Owners of private pools want the floor and walls cleaned without a hose, a mains cable in the water or an hour with a pole. They need a cordless tracked pool cleaner that is dropped in, scrubs and filters by itself, finds its own way out of corners, and is lifted out by one person. The filter is emptied after every run, and the worn brush surface is changed at home without tools.

It lives in chlorinated water and strong sun, with sand about. It charges from our present inductive head, which magnets hold at two round spots, 20 mm across and 69 mm apart, with its 25 W coil midway between them.

We design, assemble and test. Around us are plastic and rubber moulders, foundries, press, sheet-metal and turning shops, wire formers, board assemblers, and dealers in motors, cells, seals and fasteners.

| Need | Target or limit |
|---|---|
| Yearly volume | 100,000 |
| Pool | up to 10 x 5 m, 2 m deep |
| Cleaning time per charge | 1.5 h |
| Power while cleaning | 65 W at most |
| Recharge | within 8 h |
| Water filtered | 12 m³/h |
| Finest grit held | 0.15 mm |
| Debris | 2.5 litres, 1 kg wet |
| Size | within 500 x 500 x 300 mm |
| Mass, dry | 9 kg at most |
| Protection | IP68 at 2 m |
| Lift by one hand, full of water | 150 N |
| Cost, assembled | 180 euros at most |

## Design

**How much must be dry**

Floor and walls of the largest pool come to 50 + 60 = 110 m². At the 0.165 m/s that the power limit leaves, a brush 262 mm wide sweeps 0.262 x 0.165 x 5,400 = 233 m² in 1.5 hours. That is more than twice the area, so I choose simple straight runs with turns between them, without a map.

The first choice is what to seal. A dry hull is tempting, with one big joint, but a tub 289 x 339 mm and 150 mm high already displaces 14.7 litres, and the machine may weigh only 9 kg. It would float. So the hull floods, and only two housings are dry: one for the motors and their board, one for the battery, charger and button.

I budget 8.1 kg. My parts list adds up to about 7.65 kg against 7.4 litres displaced, which leaves 0.25 kg to sink it, or 0.7 kg if the whole budget is used. Three foam floats are in that sum. They lift about 1 kg, and without them the cleaner could weigh 17 N in water. I estimate that suction and jet press it on a wall with only 14 N, so it would slide off.

**Pump in front, basket behind**

The basket has to come out from above. With the pump on top of it, the motor (84 mm), two seals (14 mm) and propeller (16 mm) stand on a basket top at 196 mm and reach 310 mm, over the limit before any outlet. The pump would also ride on the lid, with its lead across a hinge. So it stands ahead of the basket. An elbow turns its jet back into a duct under the lid, which lets it out upward through a grille. The basket takes the room behind, over a 134 x 38 mm intake in the belly, and no wire crosses a moving joint.

On the floor the motors ask for 65 W: 2.3 A for the pump and 0.7 A for travel, at 21.6 V. For 1.5 hours that is 98 Wh. Six 21700 cells of 3.6 V and 5 Ah hold 108 Wh; five hold 90 and fail.

The propeller is 72 mm across with a pitch of 27 mm, straight on the motor shaft. At 2,950 rpm the pitch advances 1.33 m/s, about 19 m³/h without slip. I estimate 14.5 m³/h against 4.7 kPa, for 0.10 N m plus 0.02 N m in the seals. That is all of the motor's rated 0.12 N m, so its heat has to be measured.

**One motor for two tracks and a brush**

Two travel motors steer simply. The second one costs a gear motor, a shaft seal, a sealed opening and a driver in every machine, and the cost limit decides against it. One gear motor carries a 14-tooth pinion in a 56-tooth ring gear inside the right front wheel. The right track turns a cross shaft at the rear, which drives the left track through a two-pawl freewheel. Astern the freewheel lets go, a backstop holds the left front wheel, and the right track swings the cleaner round. One motor turn moves that track 106 mm; over 373 mm between tracks that is 16 degrees. A gyroscope on the main board says when to stop. The price is that it can't back out in a straight line.

A second pinion in the same ring gear turns the brush at motor speed, so the brush needs no motor either.

On a wall I take 0.7 kg of cleaner and, to be safe, the full kilogram of debris as if water bore none of it: 17 N at 67 mm is 1.1 N m. I allow 0.3 N m for the brush, which is 1.2 N m at the wheel. Together, through 4 to 1, the motor gives 0.6 N m of its rated 1.5. At the 2.5 N m current limit a pinion tooth sees 2,500 / 14 = 180 N. On 15 mm of face, module 2 and a form factor of 0.28, that is 21 MPa, a third of acetal's yield strength, and 5 MPa in work.

The mesh runs in sand and on wet plastic bearings, so it has 0.6 mm of backlash. What worries me more is the wheel stub leaning away. Ribs 2 mm thick run from the stub to the frame's rim and front screws, and a collar in the right frame holds the nose of the gear motor's housing. I estimate that the mesh opens 1.1 mm at a stall, of 3.2 mm working depth, so a stall test must show that no tooth jumps.

The tracks are TPU, moulded for axles 2.2 mm closer together. That stretch gives about 12 N in each run and saves a tensioner.

**Materials and tools**

At 100,000 a year even a mould for 100,000 euros adds only 1 euro a piece in its first year, so nearly every shaped plastic piece is injection moulded, with walls mostly 2.5 to 4 mm thick and draft on most faces. Milling or printing such shapes would break the cost limit.

- ASA for shell, chassis, frames and covers, because they lie in the sun.
- Acetal for wheels, gears and wet bearings, which run without grease.
- PBT-GF30 for the motor housing, which must stay flat at its seal and take up little water.
- PC for the tinted lid, so the owner sees into it; PP and ABS for the basket.
- Stainless hexagon bar for the cross shaft and brush axle, sawn and tapped. The hexagon carries torque without machined keys.

**Keeping water out**

The motor housing's lid closes on one O-ring under twelve snap clips. The slow travel shaft has one lip seal and the fast pump shaft two, with grease between them. A sump lies under the pump motor's terminals. The battery case has a moulded cord seal and 14 screws. At 2 m, 20 kPa on the button's 12 mm membrane is 2.3 N at most, under the switch's 2.6 N, so depth alone can't press it. The two housings join by one lead with an M12 coupling, gripped by two forks on the chassis floor.

**Building and opening it**

The battery housing goes on the chassis before the side frames. The brush comes up from below, and its holders and axle go in from the sides. The motor unit is lowered in and slid sideways into the frame's collar. The pinions follow, then each track with its wheels already inside it. The shell, with deck, liner and floats fitted, closes the top on four screws. Basket and lid come last.

The owner lifts the latch, swings the lid to 100 degrees, draws the basket out and opens its floor. The brush sleeve unlocks by its tabs.

**Check against the brief**

Three changes asked for below aren't in the model yet and hold up its release: the rubber lips at the hull's seams, an 18 V pump winding and 316 basket springs.

- Volume: not shown. Moulding suits it, but mould cavities and assembly hours have still to be worked out.
- Size: met, 410 x 439 x 260 mm over tracks and lid.
- Mass: met at the 8.1 kg budget.
- Power: to be tested, with a limit in the main board. Left alone, the motors take 64.8 W on the floor and the two boards' logic about 0.3 W, 65.1 W in all, and a climb adds more. At 25.2 V the pump alone takes at least 50 x (25.2 / 21.6)² = 68 W. So the main board holds the pump to 50 W and both motors together to 63 W; with 2 W for logic, leads and measuring errors that is 65 W, so the shunts' error has to be measured. Travel gets 13 of its 15 W: about a seventh slower, it still sweeps some 230 m², and climbs take longer.
- Cleaning time: to be tested. With the motors held to their limit, a new pack gives 108 / 65 = 1.66 h, climbs included, and a tenth of the capacity lost brings it down to 1.5 h.
- Recharge: 5 Ah at 0.9 A is 5.6 h plus the final taper; to be tested.
- Pool: missed on walls with a full basket, the rest to be tested. The sum above covers the area twice, but runs without a map overlap and may leave gaps. On walls, 7 N of weight under 14 N of press asks a friction of 0.5 before any debris, and a full basket may not climb: a kilogram of wet sand still weighs about 5 N under water, and 12 / 14 asks 0.86, more than wet tracks can promise. Each run therefore starts with the walls, while the basket is empty, and the test must show how much debris still climbs. Foam cut to the weighed machine must keep its weight in water at 2.5 N: 7.5 / 14 asks 0.54.
- Water filtered: missed on my estimate. The hull has no seals at its seams, and about 40 % of the 14.5 m³/h enters there, which leaves some 9 m³/h through the basket. Rubber lips must close the seams until at most 14.5 - 12 = 2.5 m³/h enters there. Which seams leak most, and the lips' section and course along them, have still to be worked out. The basket then passes a third more, so the pump's flow has to be measured with the lips in place, and the draining at the lift too. The flow needs a whole charge, because near 18 V the pump moves only about 14.5 x 18 / 21.6 = 12 m³/h in all. Less the leaks that misses, so the pump needs a winding for 2,950 rpm at 18 V. The lips must also leave the air a way out at the top: a quarter of a litre kept inside would hold the cleaner afloat.
- Grit: to be tested. The mesh has 100 micron openings, but the basket's cover needs two 4 mm air vents, and if they ended under the lid, grit would bypass the mesh there. So each vent runs on up through the lid into the pool, and ends 2 mm above it. The basket is under suction, so water only comes in there and still has to pass the mesh, which a test with sand must confirm on floor and wall.
- Debris: volume met, about 3.3 litres; the floor catch under 1 kg is to be tested.
- IP68: to be tested, shaft seals first.
- Corners: not shown. Astern it only swings right, and a wall close on its left stops the tail. Moves that free it have to be worked out.
- Chlorine, sun and sand: to be tested on acetal gears and pawls, which chlorine embrittles, and on the PC lid. The basket springs are 304, which pits; they must be 316.
- Lift: to be tested. 150 N leaves 7 kg for water and debris, so how fast the hull drains has to be worked out. The handle lies ahead of all four shell screws. About the rear pair, 150 x 235 / 107 = 330 N falls on the front pair, 165 N each.
- Brush change without tools: to be tested. The wrapped sleeve needs none, but its joint has to stop where a hand can reach it, clear of the hood.
- Charging head: spots met, 20 mm and 69 mm apart, with the coil midway; charging through 5 mm of plastic and the magnets' hold are to be tested.
- Cost: not costed. The single travel motor, the shared ring gear, the missing tensioner and the snap clips serve it.

design.py (build123d, millimetres) builds the pieces and their assembly, and ends with product, the parts list, where each made piece names the folder of its shop programs. Its other words: bodies: what moves as one, the first standing still; joins: how the copies of a body hold; joints: a tree, each at 0 in the pose drawn; after: joints that move first; stops: copies that meet at the end of a range; couples: gears, screws, belts and cables; followers: pushed along until they touch; rolls: how it runs on the floor; springs: their two ends; cables: drawn only; order: each copy with the way it comes from, and how far; show: about six seconds of the product at work; comes_out: pulls right out; along: threaded on before the wire is fixed; pushed: stays until it is moved on; limbs: a latch, tab or flap that bends as part of its piece; yearly: how many are made in a year; spec: the ratings, loads, sizes and flows of such a product; drives: what moves each axis; tools: tool points with their payload. Part 1 of 4:

FILE: design.py
"""Cordless tracked pool cleaner. x runs across, y forward (large wheels, brush, handle), z up."""
import math
from bisect import bisect
from functools import cache

from build123d import *


# ---- Mouldings and their screws
WALL, THIN, DRAFT, GAP = 3, 2.5, 1, 0.3
PILOT, CLEAR, BOSS = 3.1, 4.3, 8.5  # for 3.9 mm thread-forming screws
SMALL_PILOT, SMALL_CLEAR, SMALL_BOSS = 2.3, 3.2, 6  # for 2.9 mm thread-forming screws
TINY_PILOT, TINY_CLEAR = 1.75, 2.7  # for 2.2 mm thread-forming screws

# ---- Running gear; sizes along an axle count outward from the track's inner edge
REAR_AXLE, FRONT_AXLE = (-180, 38), (150, 71)  # y, z
TRACK_X, TRACK_W, BELT, TREAD = 168, 37, 2.5, 2.5
TRACK_TEETH, TOOTH_H, TOOTH_END = 94, 5, 28
TRACK_STRETCH = 2.2  # a track is moulded for axles so much closer together, and pulls about 12 N in each run
FRONT_R, REAR_R = FRONT_AXLE[1] - BELT - TREAD, REAR_AXLE[1] - BELT - TREAD
FRONT_TEETH, REAR_TEETH = 40, 20
MODULE, RING_TEETH, PINION_TEETH, GEAR_W, BACKLASH = 2, 56, 14, 16, 0.6  # room for the play of the wet bearings, and for sand
GEAR_CENTRES = MODULE * (RING_TEETH - PINION_TEETH) / 2
MOTOR_ANGLE, BRUSH_ANGLE = 160, -55  # of the two pinions round the front axle, from straight ahead; the brush wipes the floor by 0.4
WHEEL_FACE, CAP_R = 34, 23.2
STUB_D, BUSH_D, WEB_AT = 24, 30, 22
WHEEL_WINDOW, HOOK_W, HOOK_T, HOOK_CATCH, CAP_HOOKS, CAP_HOOK_W, CAP_LIP = (24, 34), 10, 1.5, 0.6, 4, 8, 23.5  # the hooks of the wheel covers
DISC_D, DISC_T, DISC_KEY = 42, 3.5, 6.7
# Steering: ahead, a freewheel drives the left track; astern it runs free, a backstop holds that track, and the right one swings the cleaner round it.
RATCHET_TEETH, RATCHET_DEEP, RATCHET_LAND, PAWL_ANGLE, PAWL_T, PAWL_BACK = 12, 1.5, 10, 35, 1.2, 0.35  # a pawl's root lies PAWL_BACK radii behind its middle
FREEWHEEL_R, FREEWHEEL_CORE, FREEWHEEL_H, BACKSTOP_R, BACKSTOP_CORE, BACKSTOP_H = 20, 12.7, 9, 24, 17, 6.5
AXLE_AF, PLUG_D, SLEEVE_D, PLUG_END, GUIDE_D = 11.112, 19, 24, 25, 13.8  # 7/16 in hexagon bar
DOGS, DOG_D, DOG_R = 4, 4, 15.3
FRAME_X, FRAME_FACE, FRAME_REAR_R, FRAME_FRONT_R, GUARD_R = 147, 166, 34.5, 48, 63
FRAME_SCREWS, FRAME_BOSS, FRAME_SEAT = [(-58, 42), (-58, 70), (62, 40), (62, 86)], 9, 158  # y, z; the bosses end at the seat
COVER_RIBS, COVER_RIB_Z, COVER_RIB_H = (-123, -8), 46, 30
FRAME_RIBS, SPOKES, SPOKE_R, AXLE_TAP = (-135, -20), 4, 38, 14
BRACE_T, BRACE_TOP, BRACE_Y = 2, FRAME_FACE - 0.5, FRAME_SCREWS[-1][0]  # deep ribs from the front screws on, which keep the gears in mesh
GUSSETS, DIAGONAL = (10, 70, 127, 190, 212, 250), [(BRACE_Y, 105), (114, 21)]  # angles round the front stub; y, z
CAP_COLLAR, CAP_COLLAR_TIE = 43.4, 106  # the bore that holds the drive cap, and the angle of its tie to the frame's rim
COVER_CLIPS, COVER_FACE, LEDGE_X, LEDGE_Z = [(-100, 48), (25, 60)], 173, 190, (12, 31)
COVER_COVE, COVER_FLARE = 14, (9, 24)  # the blend over the ledge; the flare round the front wheel: height, width

# ---- Brush
BRUSH_D, BRUSH_LONG, FINS, FIN_SLITS, TUBE_D, TUBE_WALL = 74, 262, 14, 17, 42.16, 3.56  # 1 1/4 in PVC pipe
FIN_T, SLIT, BRUSH_LOCKS = (1.5, 0.9), 1.2, (1, 4, 7, 10, 13, 16)  # a fin at root and tip; the fingers of one fin that carry the sleeve's tabs
SLEEVE_BORE = 0.975 * TUBE_D  # stretched over the tube
BRUSH_FLOAT = 1.2  # end play each way, for the tolerances of pipe and chassis
JOURNAL_D, BRUSH_AF, HOLDER_X, HOLDER_SEAT, HOLDER_EARS = 13, 7.938, 138, 160, (17, 52)  # 5/16 in hexagon bar; ears: radius, angle

# ---- Chassis
BELLY, TUB_X, TUB_Y, TUB_R, HOOD_R = 18, 144.5, (-158, 181), 56, 40
RIBS, RIB_PITCH, RIB_H, COVE_END = 47, 7.5, 2.5, 134  # ribs to each side of the middle
NOSE_SLOPE = [(146, 151), (176, 110)]  # the upper edge behind the nose (y, z)
POSTS, POST_TOP = [(123, -85), (127, 22)], 172  # each side
FLOOR_RIBS, LONG_RIB_X, SEAT_X, DRAIN_SLOTS, DRAIN_PITCH = (-44, -10, 56, 100), 106, 92, 8, 15
INTAKE_Y, INTAKE, THROAT_TOP = -80, (134, 38), 48
SKIRT, SKIRT_FLAP, SKIRT_LOW, SKIRT_MOUTH = (172, 66), 26, 2, 8
SKIRT_PLUGS = [(x, INTAKE_Y + y) for x in (-72, -24, 24, 72) for y in (-26, 26)]
FLAP, FLAP_PLUGS, FLAP_T, FLAP_RIBS, PLUG_HOLE, DRAIN_Y = (142, 45), (-48, 0, 48), 1.5, 12, 4, -119
LEAD_D, LEAD_X, LEAD_Z, LEAD_FORKS, COUPLING_D, COUPLING_LONG = 6, -113, 50, (-44, 6), 12, 37  # two forks grip the M12 coupling of the lead
COUPLING_Y = sum(LEAD_FORKS) / 2
SPRING_AT, SPRING_D, SPRING_WIRE, SPRING_FREE, SPRING_COILS = (78, -30), 16, 1, 24, 4

# ---- Upper shell: control points of its skin, from the rear round the right side to the nose, one row a height
HULL_Z = (80, 130, 190, 228, 238)
HULL = [[(0, -217), (96, -210), (182, -182), (197, -97), (192, 16), (195, 118), (174, 187), (91, 194), (0, 202)],
        [(0, -205), (90, -191), (170, -166), (181, -92), (182, 19), (183, 112), (159, 174), (86, 184), (0, 197)],
        [(0, -186), (83, -167), (151, -141), (158, -82), (165, 22), (170, 103), (141, 162), (78, 177), (0, 187)],
        [(0, -171), (75, -148), (137, -123), (139, -72), (143, 25), (149, 97), (124, 147), (69, 162), (0, 168)],
        [(0, -162), (68, -134), (126, -109), (131, -64), (127, 24), (128, 88), (106, 118), (58, 125), (0, 124)]]
BELT_LINE = [(-230, 173), (-190, 170), (-160, 165), (-100, 150), (-40, 135), (0, 126), (15, 125), (30, 128), (70, 139), (136, 151)]  # y, z
CHIN = [(0, 91), (120, 92), (134, 97), (141, 106), (156, 135), (166, 151)]  # x, z
RIM_Z, RIM_SLOPE = 206.5, 0.084
HANDLE_Y, SEAM_Y, SEAM_ANGLE = 110, 168, 55  # the handle's rear and front edge, where they pass z = 200
WINDOW_X, WINDOW_LOW, SILL, HANDLE_HOLES, RECESS_X = 80, 148, (62, 2), (54, 148), 77  # sill: half its width, height
FLOAT_X, FLOAT_Y, FLOAT_W, FLOAT_Z, FLOAT_PEGS = (48, 88, 141), 66, 70, (112, 155, 191), (100, 128)  # the three floats leave it about 0.25 kg heavy in water
REAR_FLOAT, REAR_FLOAT_X, REAR_FLOAT_Y, REAR_FLOAT_Z, REAR_FLOAT_PEG, PEG_D, PEG_END = (186, 30), 10, -141, (122, 188), 50, 14, 150

# ---- Lid, deck, outlet
CROWN, CROWN_EDGE = (44, 30), [(0, 1), (0.3, 1), (0.74, 0.78), (0.99, 0.66), (1.01, -0.2)]  # height in the middle and at the rear, and its fall toward the rim
HUMP_TOP, HUMP_R = (-45, 260), (325, 800)  # its summit (y, z), and its radii along and across
HUMP_X, HUMP_Y, HUMP_BLEND = 42, (-146, -40), (27, 18, 40)  # blends: side, rear, front
LID_EDGE = [(47, 75), (52, 58), (100, 50), (152, 39)]
HINGE, HINGE_PIN, EYE_R, NECK_R, NECK_X, NECK_T, LID_OPEN = (-155.3, 212), (4, 40), 3.9, 17.4, (4.5, 13.5), 3.5, 100  # swan necks on a sunk pin
WELL_X, WELL_FLOOR, KEEPER_X, KEEPER_T, AIR_HOLE = 20.4, 197, 15.5, 3, (32, -150)
LIP_TOP, LIP_R, LIP_Y, LID_ARCH = 227.1, 250, (-163.6, -159), (229.2, 215)  # the lip stops the open lid; the slit over it lets the lid swing
GRILLE_Y, GRILLE_X, GRILLE_DEEP, SLATS = (-143, -28), (39, 33), 11, 12
DUCT_SCREWS, DUCT_LOW, DUCT_FLANGE, DUCT_X, DUCT_MOUTH, LID_BOSS_END = [(51, -100), (51, -12)], 198, 221, 44, 18.5, 247
BASKET_COVER, BASKET_COVER_T = (196, 118), 2
COVER_VENT, COVER_VENT_D, COVER_VENT_H = (70, -14), 4, 51  # the vents end 2 above the lid
TONGUE_X, TONGUE_Y, TONGUE_Z, TONGUE_T, CATCH_Y, CATCH_Z = 27, 54, 231, 1.6, 82.5, 216
LATCH_Y = (76.4, 102)
DIAL, DIAL_D, DIAL_LIGHT, DUCT_FINS = (-114, 78), (44, 22), (-89, 82), (-2, 14)
DECK_SCREWS, LINER_SCREW, LINER_TOP = [(62, 68), (131, 84)], (45, 131), 183

# ---- Filter basket
BASKET_Y, BASKET_RIM, CAGE, CAGE_R, CAGE_Z, CAGE_DRAFT = -52, (216, 136), (208, 128), 20, (38.5, 184), 1.5
COLLAR, COLLAR_TOP, CORNER_SCREW, MESH_T, MESH_R = (182, 104), 195.8, (99.5, 59.5), 0.3, 3
BAIL_Z, BAIL_W, BAIL_T, PIN_D, BAIL_PIN = 191.2, 8, 8, 3, 14
FINGER_X, FINGER_W, FINGER_DEEP = (72, 98), 40, 11.5  # a well under each place where the bail lies
CHIMNEY_TOP = 76  # the inlet
DOOR_HINGE, DOOR_LUGS, KNUCKLE_D, DOOR_PIN, DOOR_OPEN = (-63.6, 41.5), (44, 56), 6, 20, 90  # the floor's hinge (y, z), and its lugs from and to in x
DOOR_CATCH_Z, DOOR_BARB, DOOR_CATCH, DOOR_TAB = 62, (12, 2.1), (24, 1.9), (66, 80)  # barb and catch: width, thickness; the thumb tab's top (y, z)

# ---- Rear housing and panel
PANEL_LEAN, PANEL_TOP, PANEL_X, SHOULDER_X, SHOULDER_Z, ARCH = 8, 143, 146, 86, 71, (70, 60, 122)
CONTROL_Z, BUTTON_X, BUTTON_D, SPOTS, SPOT_D, BULGE_RIBS = 97, -70, 26, (15, 84), 20, 14
LIGHTS = [(-37, CONTROL_Z), (-28, CONTROL_Z), (-19, CONTROL_Z), (BUTTON_X, 118)]
KEY_HOLE, KEY_FLANGE, KEY_PIP = 12, (32, 1.05), 6.5  # the button's membrane, flange and pip
LIGHT_STEM, LIGHT_FLANGE, LIGHT_SEAT, LIGHT_PAD, LIGHT_RING = 3.8, 7.8, 1.6, 4.3, (4, 1.2)  # seat and pad count from the housing's face
CASE_Y, CASE_X, CASE_Z, CASE_SHOULDER = -167.5, 116, (53, 130.5), (86.5, 95.6)  # the shoulder leaves the top at this x, and meets the side at this z
CASE_SCREWS, CASE_GLAND, CASE_VENT = [(78, 76), (78, 116)], (-101, 78), (101, 68)
CASE_TONGUE, CASE_CORD, CASE_BEAD, CASE_RIBS = 1.2, 2, 4.9, 6.7  # the lid's seal, and its thickness at the groove and over the ribs
CASE_EAR, CASE_EARS_TOP, CASE_EARS_LOW, CASE_EAR_Z = 4.6, (19, 49, 79), (22, 64, 106), 89  # the lid's screws, so far outside the wall
CELL_D, CELL_LONG, CELL_PITCH, CELLS, CELL_Z, TAB_T = 21.2, 70.2, 22, 6, 56.6, 0.3  # 21700 cells
CELL_RING = (11, 20.4, 0.3)  # it keeps the link off the can's shoulder, round each plus pole
PANEL_BOARD, PANEL_BOARD_AT, PANEL_BOARD_HOLES = (88, 54), (-46, -193, 95), [(-38, -21), (38, -21), (-38, 14), (38, 14)]
PANEL_BOARD_PLUGS = [(-27, -12), (-38.5, -3), (38, -4)]  # battery, lead, coil
MAGNET, MAGNET_Y, COIL, COIL_X, BOARD_T, BOARD_R = (15, 4), -203.6, (44, 3), sum(SPOTS) / 2, 1.6, 3
TAB, TAB_R, BMS, BMS_AT = (CELL_PITCH + 8, 8), 1, (36, 16, 4), (89, CASE_Y, 91)  # cell links and protection board

# ---- Motor unit
UNIT_Y, UNIT_R, UNIT_FLANGE_R, UNIT_FLOOR, UNIT_RIM, UNIT_WALL = 100, 74, 82, 34, 125, 4
UNIT_FEET, CLIPS, CLIP_W, RIM_BEAD = [(-52, 78), (52, 78), (0, 42)], 12, 12, 1.1
SNOUT_END, SNOUT_SCREWS, GEARBOX_FACE, CAP_END = 88, 29.5, 152, 164.5
PUMP_Y, PUMP_D, PUMP_LONG, PUMP_PCD, PUMP_SHAFT = 66, 58, 84, 38, 36
SHAFT_D, SHAFT_FLAT, SEAL_D, SEAL_W, PUMP_SEALS = 8, 7, 22, 7, 2  # DIN 3760 seals 8 x 22 x 7; the pump's run in tandem, with grease between
SUMP_D, SUMP_DEEP = 36, 6  # under the pump motor's terminals
GEARBOX_D, GEARBOX_LONG, CAN_LONG, GEARBOX_PCD, GEARBOX_SHAFT = 36, 39.5, 57, 28, 31
PROP_D, PROP_PITCH, PROP_Z, BLADES, BLADE_SWEEP, HUB_D, HUB_H = 72, 27, 148, 3, 100, 14, 16
BLADE_T, BLADE_EDGE, BLADE_CORNER = (2.8, 1.6), 0.95, 5  # thickness at root and tip, and along both edges
SHROUD_Z, SHROUD_R, SHROUD_SCREWS, SHROUD_MOUTH, ROOF_TOP, GUARD_PITCH = 146, 44, [(50, 56), (-50, 56), (0, 116)], 18.9, 241, 12
MAIN_BOARD, MAIN_BOARD_AT, MAIN_BOARD_HOLES, UNIT_GLAND = (72, 52), (0, 124, 116), (62, 42), (-54, 104)
MAIN_BOARD_PLUGS = [(29, 0), (4, -19), (-18, -19)]  # lead, pump, travel
UNIT_RING, CAP_RING, GLAND_RING, PUMP_SEAL_Z = (146, 3), (41, 2), (12, 1.2), UNIT_RIM + UNIT_WALL  # O-rings: bore, cord


# ================================================================ helpers
def tan(angle):
    return math.tan(math.radians(angle))


def polar(r, angle, centre=(0, 0)):
    return centre[0] + r * math.cos(math.radians(angle)), centre[1] + r * math.sin(math.radians(angle))


def both(points):
    """Points of the right side, and their twins on the left."""
    return [(s * p[0], *p[1:]) for p in points for s in (1, -1)]


def symmetric(half):
    """An outline from its right half."""
    return [*half, *[(-x, y) for x, y in half[::-1] if x]]


def between(table, x):
    """The value at x on straight lines through a table's rows."""
    k = min(max(bisect(table, (x, math.inf)), 1), len(table) - 1)
    (a, p), (b, q) = table[k - 1], table[k]
    return p + (q - p) * (x - a) / (b - a)


def bezier(values, t):
    n = len(values) - 1
    return sum(math.comb(n, k) * t**k * (1 - t) ** (n - k) * v for k, v in enumerate(values))


def solve(f, low, high):
    """Where the rising function f passes zero."""
    for _ in range(30):
        low, high = (low, (low + high) / 2) if f((low + high) / 2) > 0 else ((low + high) / 2, high)
    return low


def peg(at, d, length, way=(0, 0, 1), draft=0.5):
    """A boss or a cored hole: d across at its start, narrowing along way (widening, if the draft is negative)."""
    return Solid.make_cone(d / 2, d / 2 - length * tan(draft), length, Plane(at, z_dir=way)) if draft else rod(at, d, length, way)


def rod(at, d, length, way=(0, 0, 1)):
    return Solid.make_cylinder(d / 2, length, Plane(at, z_dir=way))


def block(x, y, z):
    return Solid.make_box(x[1] - x[0], y[1] - y[0], z[1] - z[0], Plane((x[0], y[0], z[0])))


def outline(points, radii=0):
    """A flat face through points, its corners rounded by one radius or by one each."""
    corners, points = [], [Vector(*p) for p in points]
    for k, radius in enumerate(radii if isinstance(radii, list) else [radii] * len(points)):
        p = points[k]
        a, b = ((points[(k + j) % len(points)] - p).normalized() for j in (-1, 1))
        half = math.radians(a.get_angle(b)) / 2
        corners.append([p + a * radius / math.tan(half), p + (a + b).normalized() * radius * (1 / math.sin(half) - 1), p + b * radius / math.tan(half)] if radius else [p])
    edges = []
    for corner, following in zip(corners, corners[1:] + corners[:1]):
        edges += [Edge.make_three_point_arc(*corner)] if corner[1:] else []
        edges.append(Edge.make_line(corner[-1], following[0]))
    face = Face(Wire(edges))
    return face if face.normal_at().Z > 0 else -face


def rounded(size, radius, centre=(0, 0)):
    return outline([(centre[0] + i * size[0] / 2, centre[1] + j * size[1] / 2) for i, j in ((1, -1), (1, 1), (-1, 1), (-1, -1))], radius)


def drawn(face, start, end, draft=DRAFT, grow=0, plane=Plane.XY):
    """A face drawn from one level of a plane to another, narrowing by the draft as it goes."""
    wire = face.outer_wire().offset_2d(grow, Kind.INTERSECTION) if grow else face.outer_wire()
    first = Face(plane.offset(start) * wire)
    way = plane.z_dir * (end - start)
    first = first if first.normal_at().dot(way) > 0 else -first
    prism = Solid.extrude(first, way)
    if not draft:
        return prism
    sides = [f for f in prism.faces() if abs(f.normal_at().dot(plane.z_dir)) < 0.5]
    return prism.draft(sides, Plane(plane.offset(start).origin, z_dir=way), draft)


def across(points, x=(-260, 260), radii=0):
    """A side view (y, z), drawn across the machine."""
    return drawn(outline(points, radii), *x, draft=0, plane=Plane.YZ)


def turned(points):
    """A half section (r, z), revolved about z."""
    return Solid.revolve(Plane.XZ * outline(points), 360, Axis.Z)


def loop(first, r0, second, r1):
    """The face inside a band round two circles."""
    way = math.degrees(math.atan2(second[1] - first[1], second[0] - first[0]))
    wrap = 90 + math.degrees(math.asin((r1 - r0) / math.dist(first, second)))
    with BuildSketch() as sketch:
        with BuildLine():
            ThreePointArc(*[polar(r1, way + a, second) for a in (-wrap, 0, wrap)])
            ThreePointArc(*[polar(r0, way + a, first) for a in (wrap, 180, -wrap)])
            for a in (wrap, -wrap):
                Line(polar(r0, way + a, first), polar(r1, way + a, second))
        make_face()
    return sketch.face()


FROM_REAR = Plane((0, 0, 0), (1, 0, 0), (0, -1, 0))  # sketches in x and z; its levels are -y
MOTOR_AXLE, BRUSH_AXLE = polar(GEAR_CENTRES, MOTOR_ANGLE, FRONT_AXLE), polar(GEAR_CENTRES, BRUSH_ANGLE, FRONT_AXLE)
UP, DOWN, RIGHT, LEFT, AHEAD, BACK = (0, 0, 1), (0, 0, -1), (1, 0, 0), (-1, 0, 0), (0, 1, 0), (0, -1, 0)


# ================================================================ the skin
def rim_z(y):
    return RIM_Z - RIM_SLOPE * y


def hull_point(u, v):
    """The shell's skin: u runs once round in 16, from the rear; v from the chin up to the handle."""
    k, t = math.floor(u), u % 1
    weights = ((1 - t) ** 3, 3 * t**3 - 6 * t * t + 4, -3 * t**3 + 3 * t * t + 3 * t + 1, t**3)
    rings = [symmetric(row) for row in HULL]
    x, y = ([sum(w * ring[(k + j - 1) % 16][i] for j, w in enumerate(weights)) / 6 for ring in rings] for i in (0, 1))
    return Vector(bezier(x, v), bezier(y, v), bezier(HULL_Z, v))


def hull_at(u, height):
    """The point of the skin at u whose z is height(y)."""
    return hull_point(u, solve(lambda v: (p := hull_point(u, v)).Z - height(p.Y), 0, 1))


@cache
def point_and_normal(surface, u, v):
    along, up = surface(u + 0.005, v) - surface(u - 0.005, v), surface(u, v + 0.005) - surface(u, v - 0.005)
    return surface(u, v), along.cross(up).normalized()


def below(surface, u, v, depth):
    """A point that lies depth under a surface."""
    point, normal = point_and_normal(surface, u, v)
    return point - normal * depth


@cache
def hull(inset=0.0, scoop=0.0):
    """The shell's skin as a solid. scoop sinks it deeper toward the front, by so much a millimetre."""
    rings = []
    for k in range(11):
        points = [below(hull_point, j / 3, k / 10, inset + scoop * max(hull_point(j / 3, k / 10).Y - 15, -60)) for j in range(48)]
        if k in (0, 10):
            points = [Vector(p.X, p.Y, sum(q.Z for q in points) / 48) for p in points]
        rings.append(Wire([Edge.make_spline(points, periodic=True, parameters=list(range(49)))]))
    return Solid.make_loft(rings)


def belt_z(y):
    return between(BELT_LINE, y)


def belt_proud(y):
    """1 where the belt stands out in full, falling to nothing along the sides."""
    return min(1, (-72 - y) / 65)


def belt(inset):
    """The band that stands out along the shell's rear edge."""
    sections = []
    for u in (k / 4 for k in range(-13, 14)):
        edge = hull_at(u, belt_z)
        out = (hull_at(u + 0.01, lambda y: edge.Z) - edge).cross(Vector(UP)).normalized()
        lean = (edge - hull_at(u, lambda y: edge.Z + 15)).dot(out) / 15
        proud = belt_proud(edge.Y)
        profile = [(1.5 * proud + 8 * lean, -8), (4.5 * proud - 12 * lean, 12), (-2 - 17 * lean, 17), (-22, 17), (-22, -8)]
        sections.append(Wire.make_polygon([edge + out * (r - inset * 1.05) + Vector(0, 0, z - inset * 0.4) for r, z in profile]))
    return Solid.make_loft(sections)


@cache
def under_belt(lift=0.0):
    """All that lies under the shell's lower edge."""
    with BuildPart() as part:
        with BuildSketch(Plane.YZ):
            with BuildLine():
                Spline(*BELT_LINE)
                Polyline(BELT_LINE[-1], (BELT_LINE[-1][0], -60), (-300, -60), (-300, BELT_LINE[0][1]), BELT_LINE[0])
            make_face()
        extrude(amount=260, both=True)
        add(drawn(outline(symmetric([*CHIN, (260, CHIN[-1][1] + 4), (260, -60)])), -BELT_LINE[-1][0], -300, 0, plane=FROM_REAR))
    return part.solid().moved(Location((0, 0, lift)))


def handle_y(z, inset=0.0):
    return HANDLE_Y + z - 200 + inset * math.sqrt(2)


def over_rim(inset=0.0):
    """The room above the rim and behind the handle, where lid and deck lie."""
    y = solve(lambda y: y - handle_y(rim_z(y) - inset, inset), 0, 200)
    return across([(-300, rim_z(-300) - inset), (y, rim_z(y) - inset), (handle_y(320, inset), 320), (-300, 320)])


def under_seam():
    return across([(SEAM_Y + (z - 200) / tan(SEAM_ANGLE), z) for z in (60, 260)] + [(300, 260), (300, 60)])


@cache
def shell_body(inset=0.0):
    with BuildPart() as part:
        add(hull(inset))
        add(belt(inset))
        add(over_rim(inset), mode=Mode.SUBTRACT)
    return part.solid()


@cache
def rim_radii():
    points = [hull_at(k / 20, rim_z) for k in range(161)]
    return [(math.atan2(abs(p.X), -p.Y), math.hypot(p.X, p.Y) - THIN) for p in points]


def dome_point(u, v):
    """The top of lid and deck, over a square from -1 to 1: a crown that rolls down to the rim, and the hump round the outlet."""
    p, q = u * math.sqrt(1 - 0.47 * v * v), v * math.sqrt(1 - 0.47 * u * u)
    t = max(math.hypot(p, q), 1e-9)
    share, rise = (bezier([c[i] for c in CROWN_EDGE], t) for i in (0, 1))
    reach = share * between(rim_radii(), math.atan2(abs(p), -q)) / t
    x, y = p * reach, q * reach
    back = min(max(-y / 150, 0), 1)
    base = rim_z(y) + (CROWN[0] + (CROWN[1] - CROWN[0]) * back * back * (3 - 2 * back)) * rise
    beside = max(abs(x) - HUMP_X, 0) / HUMP_BLEND[0]
    beyond = max(HUMP_Y[0] - y, 0) / HUMP_BLEND[1] + max(y - HUMP_Y[1], 0) / HUMP_BLEND[2]
    top = hump_z(min(y, HUMP_Y[1]), x) - rim_z(min(y, HUMP_Y[1])) + rim_z(y)
    edge = min(max(rise / 0.42, 0), 1)
    return Vector(x, y, base + (top - base) * edge * edge * (3 - 2 * edge) / (1 + beside**2 + beyond**2) ** 2)


def hump_z(y, x=0):
    return HUMP_TOP[1] - (y - HUMP_TOP[0]) ** 2 / (2 * HUMP_R[0]) - x * x / (2 * HUMP_R[1])


@cache
def dome(inset=0.0):
    steps = [k / 30 - 1 for k in range(61)]
    top = Face.make_surface_from_array_of_points([[below(dome_point, u, v, inset) for u in steps] for v in steps], tol=0.2, min_deg=3)
    return Solid.extrude(top, (0, 0, -90))


def tub(inset=0.0, top=185):
    """The chassis without its flare."""
    plan = rounded((2 * TUB_X, TUB_Y[1] - TUB_Y[0]), TUB_R, (0, sum(TUB_Y) / 2))
    return drawn(plan, BELLY + inset, top, -DRAFT, -inset)


def wall_x(z):
    return TUB_X + (z - BELLY) * tan(DRAFT)


def wall_y(z):
    return TUB_Y[0] - (z - BELLY) * tan(DRAFT)


@cache
def belt_edge():
    points = [hull_at(k / 10, belt_z) for k in range(58)]
    return [p + Vector(p.X, p.Y, 0).normalized() * 2.5 * max(belt_proud(p.Y), 0) for p in points]


def station(s):
    """The chassis wall, s from the middle of the rear: a point at the belly's height, its normal, and the reach and height of the shell's edge there."""
    straight, turn = TUB_X - TUB_R, math.pi / 2 * TUB_R
    angle = math.degrees(min(max(abs(s) - straight, 0), turn) / TUB_R) - 90
    foot = Vector(*polar(TUB_R, angle, (min(abs(s), straight), TUB_Y[0] + TUB_R + max(abs(s) - straight - turn, 0))))
    out = Vector(*polar(1, angle))
    side = [(p - foot).dot(Vector(-out.Y, out.X)) for p in belt_edge()]
    near = [k for k in range(1, len(side)) if side[k] > 0 >= side[k - 1] - 1e-6][0]
    edge = belt_edge()[near - 1] + (belt_edge()[near] - belt_edge()[near - 1]) * (side[near - 1] / (side[near - 1] - side[near]))
    flip = -1 if s < 0 else 1
    return Vector(flip * foot.X, foot.Y), Vector(flip * out.X, out.Y), (edge - foot).dot(out), edge.Z


def cove_curve(s, inset, start=0.0):
    """Points of the flare's section at s, from the wall up past the shell's edge."""
    foot, out, reach, top = station(s)
    high = 34 - 10 * min(max((foot.Y + 120) / 100, 0), 1)
    corners = [((top - high - BELLY) * tan(DRAFT) - 0.8, top - high), (5, top - 0.36 * high), (reach - 2.2, top)]
    curve = lambda t: Vector(*(bezier([c[i] for c in corners], t) for i in (0, 1)))
    points = []
    for t in (start + (1.22 - start) * k / 5 for k in range(6)):
        way = (curve(t + 0.01) - curve(t)).normalized()
        p = curve(t) + Vector(-way.Y, way.X) * inset
        points.append(foot + out * p.X + Vector(0, 0, p.Y))
    return points


COVE_LONG = TUB_X - TUB_R + math.pi / 2 * TUB_R + COVE_END - TUB_Y[0] - TUB_R


def cove(inset):
    sections = []
    for s in (inset - COVE_LONG, *(k * RIB_PITCH for k in range(-54, 55) if abs(k) % 2 == 0 or 10 < abs(k) < 26), COVE_LONG - inset):
        points, (foot, out, _, _) = cove_curve(s, inset), station(s)
        back = [foot - out * 12 + Vector(0, 0, p.Z) for p in (points[-1], points[0])]
        sections.append(Wire([Edge.make_spline(points, parameters=list(range(6))), *Wire.make_polygon([points[-1], *back, points[0]], close=False).edges()]))
    return Solid.make_loft(sections, ruled=True)


def brush_hood(grow):
    y, z, r = *BRUSH_AXLE, HOOD_R + grow
    return across([(y - r - 3, z - 60), (y - r, z + r - 1), (y + 70, z + r + 1), (y + 70, z - 60)], radii=[0, r - 2, 0, 0])


@cache
def chassis_body(inset=0.0):
    with BuildPart() as part:
        add(tub(inset))
        fillet(part.faces().sort_by(Axis.Z)[0].edges(), 8 - inset)
        add(cove(inset))
        add(brush_hood(inset), mode=Mode.SUBTRACT)
    return part.solid()


@cache
def over_chassis(drop=0.0):
    """All that lies above the chassis's upper edge."""
    with BuildPart() as part:
        with BuildSketch(Plane.YZ):
            with BuildLine():
                Spline(*BELT_LINE)
                Polyline(BELT_LINE[-1], *NOSE_SLOPE, (300, NOSE_SLOPE[1][1]), (300, 300), (-300, 300), (-300, BELT_LINE[0][1]), BELT_LINE[0])
            make_face()
        extrude(amount=260, both=True)
    return part.solid().moved(Location((0, 0, -GAP - drop)))


def frame_top(y):
    return between([(REAR_AXLE[0], REAR_AXLE[1] + FRAME_REAR_R), (FRONT_AXLE[0], FRONT_AXLE[1] + FRAME_FRONT_R)], y) + 0.5


def hood_z(x):
    return min(PANEL_TOP, between([(SHOULDER_X, PANEL_TOP), (PANEL_X, SHOULDER_Z)], abs(x)))


def wall_rib(s):
    foot, out, _, top = station(s)
    outer, inner = [p + (q - p) * t for p, q, t in zip(cove_curve(s, -RIB_H, 0.1), cove_curve(s, -0.5, 0.1), (0, 0, 0.2, 0.6, 0.9, 1))], cove_curve(s, 1, 0.1)
    low = min(max(frame_top(foot.Y) + 1.5, hood_z(foot.X) - 8), inner[0].Z - 2, outer[0].Z - 2)
    ends = [foot + out * ((low - BELLY) * tan(DRAFT) + r) + Vector(0, 0, low) for r in (-1, RIB_H - 0.6)]
    sides = []
    for way in (1, -1):
        shift = lambda p: p + Vector(-out.Y, out.X) * way * (0.85 + (p.Z - low - (p - foot).dot(out)) * tan(0.6))
        a, b, e = ([shift(p) for p in points] for points in (outer[:5], inner[:5], ends))
        a, b = a + [shift(outer[4] + (outer[5] - outer[4]) * 0.6)], b + [shift(inner[4] + (inner[5] - inner[4]) * 0.6)]
        steps = [0, 1, 2, 3, 4, 4.6]
        sides.append(Wire([Edge.make_spline(a, parameters=steps), Edge.make_line(a[-1], b[-1]), Edge.make_spline(b, parameters=steps), *Wire.make_polygon([b[0], *e, a[0]], close=False).edges()]))
    return Solid.make_loft(sides, ruled=True)


# ================================================================ chassis and shell
def frame_boss(x, y, z):
    # It stands out of the side wall, and a cup in the frame sits on it
    r, long = FRAME_BOSS / 2, FRAME_SEAT - wall_x(z) + WALL / 2
    return Plane((x, y, z), z_dir=(-x, 0, 0)) * turned([(PILOT / 2 + 0.1, 0), (r - 0.6, 0), (r, 0.6), (r + 0.15, long), (0, long), (0, 12), (PILOT / 2 - 0.02, 12)])


def drive_opening():
    return peg((150, *MOTOR_AXLE), 44, 12, LEFT)


def rear_holes():
    return [peg((x, -164, z), CLEAR + 0.2, 10, AHEAD) for x, z in both(CASE_SCREWS)] + [peg((CASE_GLAND[0], -164, CASE_GLAND[1]), 17.8, 16, AHEAD)]


def post_room(x, y, grow):
    return peg((x, y, BELLY - 1), 14 + 2 * grow, POST_TOP - 17 - BELLY + grow, draft=0.8)


def throat(grow):
    return drawn(rounded(INTAKE, 5, (0, INTAKE_Y)), THROAT_TOP, BELLY - 1, -DRAFT, grow)


def cable_fork(y):
    slot = drawn(rounded((COUPLING_D - 0.8, 6), 0, (LEAD_X, y)), LEAD_Z - COUPLING_D / 2, LEAD_Z + 7, -0.5)
    return drawn(rounded((COUPLING_D + 6.5, 2.8), 0, (LEAD_X, y)), LEAD_Z + 6, BELLY + WALL - 1, -0.5) - slot


def nose_flange():
    # It closes the gap to the shell's nose, so that the pump draws through the intake
    top = [(COVE_END - 4, belt_z(COVE_END - 4) - GAP), *[(y, z - GAP) for y, z in (*NOSE_SLOPE, (230, NOSE_SLOPE[1][1]))]]
    inner = lambda u, v: below(hull_point, u, v, WALL + 0.4)
    edge = [inner(u, solve(lambda v: (p := inner(u, v)).Z - between(top, max(p.Y, top[0][0])), 0.01, 0.9)) for u in (k / 10 for k in range(48, 113))]
    edge = [Vector(p.X, p.Y, 100) for p in edge]
    plan = Solid.extrude(Face(Wire([Edge.make_spline(edge), Edge.make_line(edge[-1], edge[0])])), (0, 0, 60))
    side = across([(top[0][0], 156), (230, 156), *[(y, z - WALL) for y, z in top[::-1]]])
    return (side & plan) - tub(WALL / 2) - [block(x, (100, 200), (100, 124)) for x in ((-200, GAP - FRAME_X), (FRAME_X - GAP, 200))]


def make_chassis():
    """The lower tub, which flares out to the shell under a row of ribs."""
    floor = BELLY + WALL
    with BuildPart() as part:
        add(chassis_body())
        add(nose_flange())
        add(chassis_body(WALL), mode=Mode.SUBTRACT)
        # posts for the shell, cored from the belly; intake throat; seats of basket and springs; floor ribs and cable forks
        inside = block((-200, 200), (-200, 200), (BELLY + 1, 200))
        spigot = throat(THIN)
        add([post_room(x, y, THIN) & inside for x, y in both(POSTS)] + [spigot.chamfer(1.2, None, spigot.faces().sort_by(Axis.Z)[-1].edges()) & inside])
        add([peg((x, y, POST_TOP), BOSS, 16, DOWN, -0.5) for x, y in both(POSTS)])
        add([peg((x, y, floor - 1), SPRING_D - 2 * SPRING_WIRE + 0.09, 4, draft=0) for x, y in both([SPRING_AT])])
        add([drawn(rounded((2, 60), 0, (x, BASKET_Y)), CAGE_Z[0] - THIN, floor - 1, -DRAFT) for x in (-SEAT_X, SEAT_X)])
        add([drawn(rounded((2 * TUB_X - 3.5, 1.6), 0, (0, y)), floor + (5 if abs(y - PUMP_Y) < SUMP_D / 2 else 9), floor - 1, -DRAFT) for y in FLOOR_RIBS])
        add([drawn(rounded((1.6, 158), 0, (x, 34)), floor + 9, floor - 1, -DRAFT) for x in (-LONG_RIB_X, LONG_RIB_X)])
        add([cable_fork(y) for y in LEAD_FORKS] + [drawn(rounded((1.6, LEAD_FORKS[1] - LEAD_FORKS[0]), 0, (LEAD_X, COUPLING_Y)), LEAD_Z - 9, floor - 1, -0.6)])
        add([post_room(x, y, 0) for x, y in both(POSTS)] + [throat(0)], mode=Mode.SUBTRACT)
        add([peg((x, y, POST_TOP), PILOT + 0.1, 15, DOWN) for x, y in both(POSTS)], mode=Mode.SUBTRACT)
        add([peg((x, y, floor + 4), SPRING_D - 6, 4, DOWN, 1) for x, y in both([SPRING_AT])], mode=Mode.SUBTRACT)
        with BuildSketch(Plane.XY.offset(BELLY)):  # drain grid, and holes for plugs and screws
            with Locations((0, DRAIN_Y - 16)):
                with GridLocations(DRAIN_PITCH, 1, DRAIN_SLOTS, 1):
                    RectangleRounded(11, 18, 2)
            with Locations(*SKIRT_PLUGS, *[(x, DRAIN_Y) for x in FLAP_PLUGS]):
                Circle(PLUG_HOLE / 2)
            with Locations(*UNIT_FEET):
                Circle(CLEAR / 2)
        extrude(amount=WALL, mode=Mode.SUBTRACT)
        add([drive_opening(), *rear_holes()], mode=Mode.SUBTRACT)
        add([frame_boss(*p) for p in both([(FRAME_SEAT, *p) for p in FRAME_SCREWS])])
        add([wall_rib(k * RIB_PITCH) for k in range(-RIBS, RIBS + 1)], clean=False)
        add(over_chassis().cut(*[rod((x, y, 100), 22, 80) for x, y in both(POSTS)]), mode=Mode.SUBTRACT, clean=False)
    return part.part


def nose_window():
    """The opening under the handle; a sill stands along the middle of its lower edge."""
    opening = outline(symmetric([(0, WINDOW_LOW - 2), (WINDOW_X, WINDOW_LOW + 5), (WINDOW_X, 250)]), [300, 17, 0, 0, 17])
    sill = outline(symmetric([(0, WINDOW_LOW - 2 + SILL[1]), (SILL[0] - 1.5, WINDOW_LOW + 3.5 + SILL[1]), (SILL[0] + 4, WINDOW_LOW - 2), (SILL[0] + 4, WINDOW_LOW - 9)]), [300, 1.5, 0, 0, 0, 0, 1.5])
    return (drawn((opening - sill).face(), -150, -290, -0.5, plane=FROM_REAR) & under_seam()).solid()


def bay_opening(grow=0.0, low=180):
    """The opening in the shell's ledge for the basket."""
    return drawn(rounded(BASKET_RIM, 10, (0, BASKET_Y)), low, 230, -DRAFT, grow + GAP)


def shroud_plan(inset=0.0):
    r = SHROUD_R - inset
    return outline(symmetric([(r, SHROUD_MOUTH + inset), (r, PUMP_Y + r)]), [0, r - 0.5, r - 0.5, 0])


def pump_opening():
    # The ledge closes round the shroud, and is notched for the lid's duct
    collar = drawn(shroud_plan(0.5), 190, 240, -DRAFT) & across([(0, 190), (81.5, 190), (82.4, 240), (0, 240)])
    return [collar, drawn(rounded((2 * SHROUD_R + 1, 14), 0, (0, SHROUD_MOUTH - 3)), DUCT_LOW - 0.6, 240, -DRAFT)]


def tray(grow, front):
    # The ledge sinks under the deck's pocket, and the liner is screwed to its floor
    return drawn(outline(symmetric([(RECESS_X, 107), (RECESS_X, front)]), [3, 0, 0, 3]), LINER_TOP + THIN - grow, 240, -DRAFT, grow - 0.6)


def hinge_well(grow, front):
    """The room for the swan necks, open toward the basket; its rear wall runs up into the lip."""
    return drawn(outline(symmetric([(WELL_X, HINGE[0] - 4.1), (WELL_X, front)])), WELL_FLOOR - grow, 230, -0.5, grow)


def keeper_slots():
    return [block(sorted((way * (KEEPER_X - 0.2), way * (KEEPER_X + KEEPER_T + 0.2))), (HINGE[0] - EYE_R, HINGE[0] + EYE_R), (WELL_FLOOR - THIN, WELL_FLOOR)) for way in (1, -1)]


def cradle(x):
    """A wall between two necks, slotted for the pin."""
    y, z = HINGE
    wall = across([(y - 6, 190), (y + 26, 190), (y + 26, WELL_FLOOR + 2), (y + 9, z + 3), (y - 6, z + 3)]) & drawn(rounded((3.3, 50), 0, (x, y + 12)), WELL_FLOOR - 1, z + 4, 0.5)
    return wall - drawn(rounded((6, HINGE_PIN[0] + 0.15), 0, (x, y)), z - HINGE_PIN[0] / 2, z + 5, -DRAFT)


def well(x, y, grow):
    return peg((x, y, POST_TOP if grow else POST_TOP + WALL), 9 + 2 * grow, rim_z(y) - POST_TOP + 2, draft=-DRAFT)


def float_pegs(inset):
    places = both([*[(x, FLOAT_Y) for x in FLOAT_PEGS], (REAR_FLOAT_PEG, REAR_FLOAT_Y)])
    return [peg((x, y, PEG_END + inset), PEG_D - 2 * inset, rim_z(y) - PEG_END + 2, draft=-0.5) for x, y in places]


def peg_hole(x, top):
    """A float is pushed on to the end of its peg, and the hole is 1.2 tight."""
    return peg((x, 0, PEG_END), PEG_D - 1.2, top - PEG_END, draft=-0.5)


def deck_pad_z(y):
    return rim_z(y) - WALL - 1


def rear_arch(top, radius):
    """The room under a flat arch across the rear edge."""
    with BuildPart() as part:
        with BuildSketch(Plane.XZ.offset(130)):
            with Locations((0, top - radius)):
                Circle(radius)
        extrude(amount=45)
    return (part.solid() & block((-90, 90), (-180, -120), (205, 240))).solid()


def make_upper_shell():
    """The gloss shell with its belt, nose and handle; lid and deck lie on its ledge."""
    under_ledge = over_rim(WALL / 2)
    with BuildPart() as part:
        add(shell_body())
        add(hull(-1) & under_seam() & block((-200, 200), (100, 260), (85, 230)))  # the nose stands proud of the handle
        scoop = [(-10, 192), (handle_y(175), 175), (handle_y(215), 215), (-10, 215)]
        add([across(scoop, x, [0, 5, 0, 0]) - hull(0, 0.02) for x in ((130, 200), (-200, -130))], mode=Mode.SUBTRACT)
        add(shell_body(WALL), mode=Mode.SUBTRACT)
        add(under_belt(), mode=Mode.SUBTRACT)
        # cheeks of the handle recess, and the tray behind it
        cheeks = [drawn(rounded((1.8, 60), 0, (x, 164)), WINDOW_LOW - 9, 240, -0.6) for x in (-WINDOW_X - 3, WINDOW_X + 3)]
        returns = [drawn(rounded((4.4, 1.4), 0, (x, 135)), LINER_TOP, 240, -0.6) for x in (-WINDOW_X - 0.6, WINDOW_X + 0.6)]
        add([s & shell_body(WALL / 2) for s in (*cheeks, *returns, tray(THIN, 134), hinge_well(THIN, -124.5))])
        # skirt round the basket, screw wells and float pegs
        skirt = drawn(rounded(BASKET_RIM, 10, (0, BASKET_Y)), CAGE_Z[1], 225, -DRAFT, THIN + GAP)
        pads = [peg((x, y, deck_pad_z(y)), 7.5, 4, draft=-DRAFT) for x, y in both(DECK_SCREWS)]
        add([s - under_ledge for s in (skirt, *pads, *[well(x, y, THIN) for x, y in both(POSTS)], *float_pegs(0))])
        # the arched lip behind the lid
        lip = peg((0, LIP_Y[0] + 150, rim_z(LIP_Y[0]) - 2), 300.6, 12, draft=8) - peg((0, LIP_Y[1] + 190, 215), 379.8, 16, draft=-DRAFT)
        add(lip & rear_arch(LIP_TOP, LIP_R) & over_rim(0.5))
        add([bay_opening(), *pump_opening(), tray(0, 137), nose_window(), hinge_well(0, -115), *keeper_slots()], mode=Mode.SUBTRACT)
        add([cradle(x) for x in (-sum(NECK_X) / 2, 0, sum(NECK_X) / 2)])
        add([well(x, y, 0) for x, y in both(POSTS)] + float_pegs(THIN), mode=Mode.SUBTRACT)
        add([rod((x, y, POST_TOP - 1), CLEAR, WALL + 2) for x, y in both(POSTS)], mode=Mode.SUBTRACT)
        add([rod((x, y, rim_z(y) - 5), SMALL_CLEAR + 0.3, 7) for x, y in both([*DECK_SCREWS, AIR_HOLE])] + [rod((x, y, LINER_TOP), SMALL_CLEAR + 0.3, THIN) for x, y in both([LINER_SCREW])], mode=Mode.SUBTRACT)
        add([drawn(rounded((7, 3.5), 1, at), 215, 240, -DRAFT) for at in both([HANDLE_HOLES])], mode=Mode.SUBTRACT)
    return part.part


# ================================================================ lid, deck and outlet
def over_ledge(lift):
    """All that lies above the shell's ledge."""
    return across([(-300, rim_z(-300) + lift), (300, rim_z(300) + lift), (300, 330), (-300, 330)])


def lid_plan(grow=0.0, draft=DRAFT):
    """The room behind the seam between lid and deck."""
    edge = [(x + grow * (k < 1), y + grow) for k, (x, y) in enumerate(LID_EDGE)]
    half = [*edge, (200, 28 + grow), (200, -200)]
    radii = [0, 9, 300, 0, 0, 0]
    return drawn(outline(symmetric(half), radii + radii[::-1]), 198, 270, draft)


def grille_plan(grow=0.0):
    (rear, front), (wide, narrow) = GRILLE_Y, GRILLE_X
    half = [(wide - 2 + grow, rear - grow), (wide + 2 + grow, -92), (narrow - 1 + grow, front + grow)]
    radii = [14 + grow, 280 + grow, 13 + grow]
    return outline(symmetric(half), radii + radii[::-1])


def lid_boss(x, y, low):
    return peg((x, y, low), BOSS - 0.5, 40, draft=-0.5)


def lid_boss_z(y):
    """The grille's ears lie between the duct and the rear bosses."""
    return DUCT_FLANGE + THIN + 2 * (y < -50)


def make_lid():
    """Smoked, with the opening for the grille; it hinges at the rear."""
    with BuildPart() as part:
        add(dome())
        add(dome(THIN), mode=Mode.SUBTRACT)
        add(over_ledge(0.4) & lid_plan(), mode=Mode.INTERSECT)
        # bosses for duct and latch, and the rib over the basket
        bosses = [lid_boss(x, y, lid_boss_z(y)) for x, y in both(DUCT_SCREWS)] + [peg((x, y, TONGUE_Z), SMALL_BOSS, 20, draft=-0.5) for x, y in both([(TONGUE_X, TONGUE_Y)])]
        ring = rounded((216, 140), 34, (0, -43))
        rib = drawn(ring, 221, 260, -0.5, 0.6) - drawn(ring, 220, 261, 0.5, -0.6) - block((-60, 60), (-130, -90), (200, 270)) - block((-48, 48), (0, 40), (200, 270)) - dome().moved(Location((0, 0, -10)))
        add([s & dome(THIN / 2) for s in (*bosses, *rib.solids())])
        add([rear_arch(*LID_ARCH), drawn(grille_plan(GAP), 228, 270, -DRAFT)], mode=Mode.SUBTRACT)
        add([rod((x, y, 230), COVER_VENT_D + 4.4, 30) for x, y in both([COVER_VENT])], mode=Mode.SUBTRACT)  # the basket's vents pass here
        add([peg((x, y, lid_boss_z(y)), PILOT + 0.2, LID_BOSS_END - lid_boss_z(y)) for x, y in both(DUCT_SCREWS)] + [peg((x, y, TONGUE_Z), SMALL_PILOT + 0.1, 9.3) for x, y in both([(TONGUE_X, TONGUE_Y)])], mode=Mode.SUBTRACT)
    return part.part


def pocket(grow):
    """The deck's pocket under the latch, which widens and runs on under the handle."""
    half = [(43 + grow, CATCH_Y - grow), (43 + grow, 108 - grow * 0.4), (RECESS_X - 3.5 + grow, 128 - grow * 0.4), (RECESS_X - 3.5 + grow, 170)]
    radii = [3 + grow, 10 - grow, 6 + grow, 0]
    floor = across([(60, 212.5 - grow), (180, 185 - grow), (180, 300), (60, 300)])
    return (drawn(outline(symmetric(half), radii + radii[::-1]), 180, 260, -0.6) & floor).solid()


def catch_window():
    return drawn(rounded((28, 6), 1, (0, CATCH_Z - 3)), -CATCH_Y - 1, -40, -DRAFT, plane=FROM_REAR)


def latch_room(grow=0.0):
    return drawn(outline(symmetric([(49.5, 70), (49, 77), (43.5, 104)])), 225 - grow, 250, -DRAFT, grow)

def deck_waste(shift=0.0):
    """What is trimmed from the deck's underside and front: it lies on the ledge and against the handle, its tongue between the cheeks."""
    y = solve(lambda y: y - handle_y(rim_z(y) + GAP + shift, -0.4 - shift), 0, 200)
    side = [(-100, rim_z(-100) + GAP + shift), (y, rim_z(y) + GAP + shift), (handle_y(300, -0.4 - shift), 300), (300, 300), (300, 60), (-100, 60)]
    middle = [(-100, 195), (100, 195), (100, 150), (146 - shift, 150), (146 - shift, 300), (300, 300), (300, 60), (-100, 60)]
    x = RECESS_X - 0.6 - shift
    return [across(side, (x, 260)), across(side, (-260, -x)), across(middle, (-x, x))]


def make_deck():
    """The fixed top between lid and handle, with the pocket under the latch."""
    with BuildPart() as part:
        add(dome() - pocket(0))
        add(dome(THIN) - pocket(THIN), mode=Mode.SUBTRACT)
        add([lid_plan(0.8, -DRAFT), *deck_waste(), block((-260, 260), (-260, 20), (60, 300))], mode=Mode.SUBTRACT)
        add([latch_room(), catch_window()], mode=Mode.SUBTRACT)
        # the blank dial on the left, and its light hole
        dial = peg((*DIAL, 200), DIAL_D[0], 40, draft=-2) - peg((*DIAL, 199), DIAL_D[1], 42, draft=2)
        add([dial - dome(1.1), rod((*DIAL_LIGHT, 215), 3, 30)], mode=Mode.SUBTRACT)
        # screw bosses
        add([peg((x, y, rim_z(y) - 1), SMALL_BOSS, 40, draft=-0.5) & dome(THIN / 2) & over_ledge(0) for x, y in both(DECK_SCREWS)])
        add([peg((x, y, LINER_TOP + THIN), SMALL_BOSS, 20, draft=-0.5) - pocket(THIN / 2) for x, y in both([LINER_SCREW])])
        add([peg((x, y, rim_z(y) - 1), SMALL_PILOT + 0.15, 11 if abs(x) > 100 else 26) for x, y in both(DECK_SCREWS)], mode=Mode.SUBTRACT)
        add([peg((x, y, LINER_TOP + THIN), SMALL_PILOT + 0.1, 8.7) for x, y in both([LINER_SCREW])], mode=Mode.SUBTRACT)
    return part.part


def liner_line(inset):
    """The side view of the handle recess's floor, from its screw flange down to the nose."""
    return [(124, LINER_TOP - inset), (141 - inset * 0.4, LINER_TOP - inset), (151 - inset * 0.8, 155 - inset * 0.7), (200, WINDOW_LOW - 9 - inset)]


def under_liner(inset, x=(-260, 260), rear=124):
    line = liner_line(inset)
    return across([(rear, line[0][1]), *line[1:], (200, 100), (rear, 100)], x, [0, 3.5 - inset, 26 + inset, 0, 0, 0])


def make_handle_liner():
    """The floor of the recess under the handle."""
    with BuildPart() as part:
        add(under_liner(0))
        add(under_liner(THIN, rear=120), mode=Mode.SUBTRACT)
        add(drawn(outline(symmetric([(WINDOW_X + 1.9, 125), (WINDOW_X + 1.9, 200)])), 135, 190, 0.6), mode=Mode.INTERSECT)
        add(hull(WALL + 0.5), mode=Mode.INTERSECT)
        add([rod((x, y, LINER_TOP - 4), SMALL_CLEAR, 5) for x, y in both([LINER_SCREW])], mode=Mode.SUBTRACT)
    return part.part


def latch_top(y):
    return 237.5 - (y - 76) * 0.33


def make_latch():
    """Lifted at its lip, it bends its tongues and swings its hook out of the deck's window."""
    (y0, y1), hook = LATCH_Y, CATCH_Y
    with BuildPart() as part:
        # the plate, with a lip to lift it by
        add(across([(y0, latch_top(y0)), (y1, latch_top(y1)), (y1 + 0.2, latch_top(y1) - 4.5), (y1 - 1.8, latch_top(y1) - 4.5), (y1 - 2, latch_top(y1) - 1.8), (y0, latch_top(y0) - THIN)], radii=[0, 1.5, 0, 0, 0, 0]))
        add(drawn(outline(symmetric([(48, 70), (47.5, y0), (42, y1 + 1)]), [0, 0, 6, 6, 0, 0]), 222, 240, 1), mode=Mode.INTERSECT)
        # two spring tongues, screwed under the lid
        for x in (-TONGUE_X, TONGUE_X):
            add(across([(TONGUE_Y - 6, TONGUE_Z - TONGUE_T), (y0 + 2.4, TONGUE_Z - TONGUE_T), (y0 + 2.6, latch_top(y0) - 2.4), (y0, latch_top(y0) - 2), (y0, TONGUE_Z), (TONGUE_Y - 6, TONGUE_Z)], (x - 6, x + 6)))
            add(rod((x, TONGUE_Y, TONGUE_Z - 3), SMALL_CLEAR, 4), mode=Mode.SUBTRACT)
        # the hook
        barb = [(hook + 0.3, latch_top(hook) - 1.5), (hook, CATCH_Z - 0.5), (hook - 1.8, CATCH_Z - 1), (hook - 1.8, CATCH_Z - 1.8), (hook + 1.2, CATCH_Z - 5.5), (hook + 2.2, CATCH_Z - 5.5), (hook + 2.9, latch_top(hook) - 2.2)]
        add((across(barb) & drawn(rounded((23, 20), 1, (0, hook)), CATCH_Z - 6, 240, -DRAFT)).solid())
    return part.part


def grille_top(drop=0.0):
    """All that lies under the grille's face, which follows the hump."""
    with BuildPart() as part:
        with BuildSketch(Plane.YZ):
            with BuildLine():
                arc = ThreePointArc(*[(y, hump_z(y) - 0.2 - drop) for y in (-160, -85, -10)])
                Polyline(arc @ 1, (20, (arc @ 1).Y), (20, 180), (-190, 180), (-190, (arc @ 0).Y), arc @ 0)
            make_face()
        extrude(amount=95, both=True)
    return part.solid()


GRILLE_FOOT = DUCT_FLANGE + THIN + 2


def make_grille():
    """The outlet; its top follows the lid's hump."""
    (rear, front), low = GRILLE_Y, GRILLE_DEEP + 2
    with BuildPart() as part:
        add(drawn(grille_plan(0), 262, 225, -0.6, -0.3) & grille_top())
        add(drawn(grille_plan(-2), 262, 224, 0.6, -0.3), mode=Mode.SUBTRACT)
        # slats and the inner ring
        inside = drawn(grille_plan(-1), 220, 262, 0)
        slats = [across([(y - 0.9, z - low), (y + 0.9, z - low), (y + 0.6, z), (y - 0.6, z)]) for k in range(1, SLATS) if (y := rear + 1 + k * (front - rear - 9) / SLATS) and (z := hump_z(y) - 0.9)]
        ring = drawn(grille_plan(-10), 262, 225, -0.6, -0.1) - drawn(grille_plan(-11.2), 263, 224, 0.6, -0.1)
        add([s & inside for s in slats] + [ring & grille_top(0.4)])
        add(grille_top(GRILLE_DEEP), mode=Mode.SUBTRACT)
        # legs and ears, under the lid's rear bosses
        for x, y in both(DUCT_SCREWS[:1]):
            way = math.copysign(1, x)
            leg = [(way * 39.6, GRILLE_FOOT - 2), (x + way * 5, GRILLE_FOOT - 2), (x + way * 5, GRILLE_FOOT), (way * 41.5, GRILLE_FOOT), (way * 41.2, 247), (way * 39.2, 247)]
            add(drawn(outline(leg), -y - 5, -y + 5, 0, plane=FROM_REAR))
            add(rod((x, y, GRILLE_FOOT - 3), CLEAR, 4), mode=Mode.SUBTRACT)
    return part.part


def trough(inset, front=DUCT_MOUTH):
    """The duct under its flange: a channel whose floor rises toward the grille."""
    side = across([(front, DUCT_LOW + inset), (-48 + inset * 0.15, DUCT_LOW + inset), (-124 + inset * 0.15, DUCT_FLANGE + inset), (-124, 226), (front, 226)], radii=[0, 60 - inset, 0, 0, 0])
    return (side & drawn(rounded((2 * DUCT_X, 300), 1, (0, -30)), 227, 190, 2, -inset)).solid()


def at_hinge(*points):
    return [(HINGE[0] + y, HINGE[1] + z) for y, z in points]


def behind_bevel(shift):
    """What the duct's rear corner gives up, to swing over the lip."""
    reach = (NECK_R + 1 + shift) * math.sqrt(2)
    return across(at_hinge((reach - 5, 5), (-10, reach + 10), (-10, 5)))


@cache
def neck_profile():
    """The side view of the ribs under the duct. Each ends in an eye; when the lid is open its leg stands up against the lip."""
    leg = [polar(h, 180 - LID_OPEN, polar(s, 90 - LID_OPEN)) for s, h in ((0, EYE_R), (18.5, 4.43))]
    side = across(at_hinge(leg[0], polar(EYE_R, -117), (17, -12.5), (90, -12.5), (90, 20), (9, 20), (9, 8))).fuse(rod((-260, *HINGE), 2 * EYE_R, 520, RIGHT))
    throat = (rod((-260, *HINGE), 2 * NECK_R, 520, RIGHT) & across(at_hinge(*leg, (18, 20), (0, 20)))).solid()
    return side - throat.fillet(1.5, throat.edges().filter_by(Axis.X).sort_by(Axis.Y)[-1:])


def swan_neck(x):
    return (neck_profile() & drawn(rounded((NECK_T, 200), 0, (x, -100)), 233, 190, 0.5)).solid()


def hinge_hole():
    return rod((-WELL_X, *HINGE), HINGE_PIN[0] + 0.2, 2 * WELL_X, RIGHT)


def make_lid_duct():
    """It takes the jet from the shroud to the grille, and carries the lid on its hinge."""
    top, rear = DUCT_FLANGE + THIN, GRILLE_Y[0] - 4
    with BuildPart() as part:
        add(trough(0) & block((-99, 99), (-200, 99), (150, top - 0.5)))
        plan = rounded((2 * DUCT_X + 1, 300), 18, (0, rear + 150))
        add(drawn(plan, DUCT_FLANGE, top, 0, 0.7))
        add(drawn(plan, top, 262, 0.7))
        add(behind_bevel(0), mode=Mode.SUBTRACT)
        add([swan_neck(way * x) for x in NECK_X for way in (1, -1)])
        # ears for the screws, and two cross fins
        with BuildSketch(Plane.XY.offset(DUCT_FLANGE)):
            with Locations((0, DUCT_SCREWS[0][1])):
                RectangleRounded(2 * DUCT_SCREWS[0][0] + 12, 14, 5)
            with Locations((0, 4)):
                RectangleRounded(2 * DUCT_SCREWS[1][0] + 12, 46, 5)
        extrude(amount=THIN)
        add([drawn(rounded((2 * DUCT_SCREWS[1][0] + 10, 2.2), 0, (0, y)), top, 246, DRAFT) for y in DUCT_FINS])
        add(drawn(plan, top, 263, -0.7, -THIN) - behind_bevel(THIN), mode=Mode.SUBTRACT)
        add(trough(THIN, 40), mode=Mode.SUBTRACT)
        add([drawn(rounded((20, 13), 0, (x, y)), top, 263, -DRAFT) for x, y in both([(DUCT_X + 4, DUCT_SCREWS[0][1])])], mode=Mode.SUBTRACT)  # the grille's legs pass here
        add(block((-99, 99), (DUCT_MOUTH, 200), (150, 300)), mode=Mode.SUBTRACT)
        add(dome(THIN + 0.6).fuse(block((-99, 99), (-170, 30), (150, DUCT_FLANGE - 2))), mode=Mode.INTERSECT)
        add([hinge_hole(), *[rod((x, y, DUCT_FLANGE - 1), CLEAR, 5) for x, y in both(DUCT_SCREWS)]], mode=Mode.SUBTRACT)
    return part.part


def make_pin_keeper():
    # It takes an end of the hinge pin, and its legs snap through the floor of the shell's well
    r, catch = EYE_R - 0.1, WELL_FLOOR - THIN - 0.1 - HINGE[1]
    half = [(r, r), (r, catch), (r + 0.9, catch), (r + 0.9, catch - 0.6), (r - 0.6, catch - 3.6), (r - 1.8, catch - 3.6), (r - 2, -4.5)]
    with BuildPart() as part:
        add(drawn(outline(symmetric(half), [2, 0, 0, 0, 0, 0, 1.5, 1.5, 0, 0, 0, 0, 0, 2]), 0, KEEPER_T, 0))
        Hole(HINGE_PIN[0] / 2 + 0.05)
    return part.part
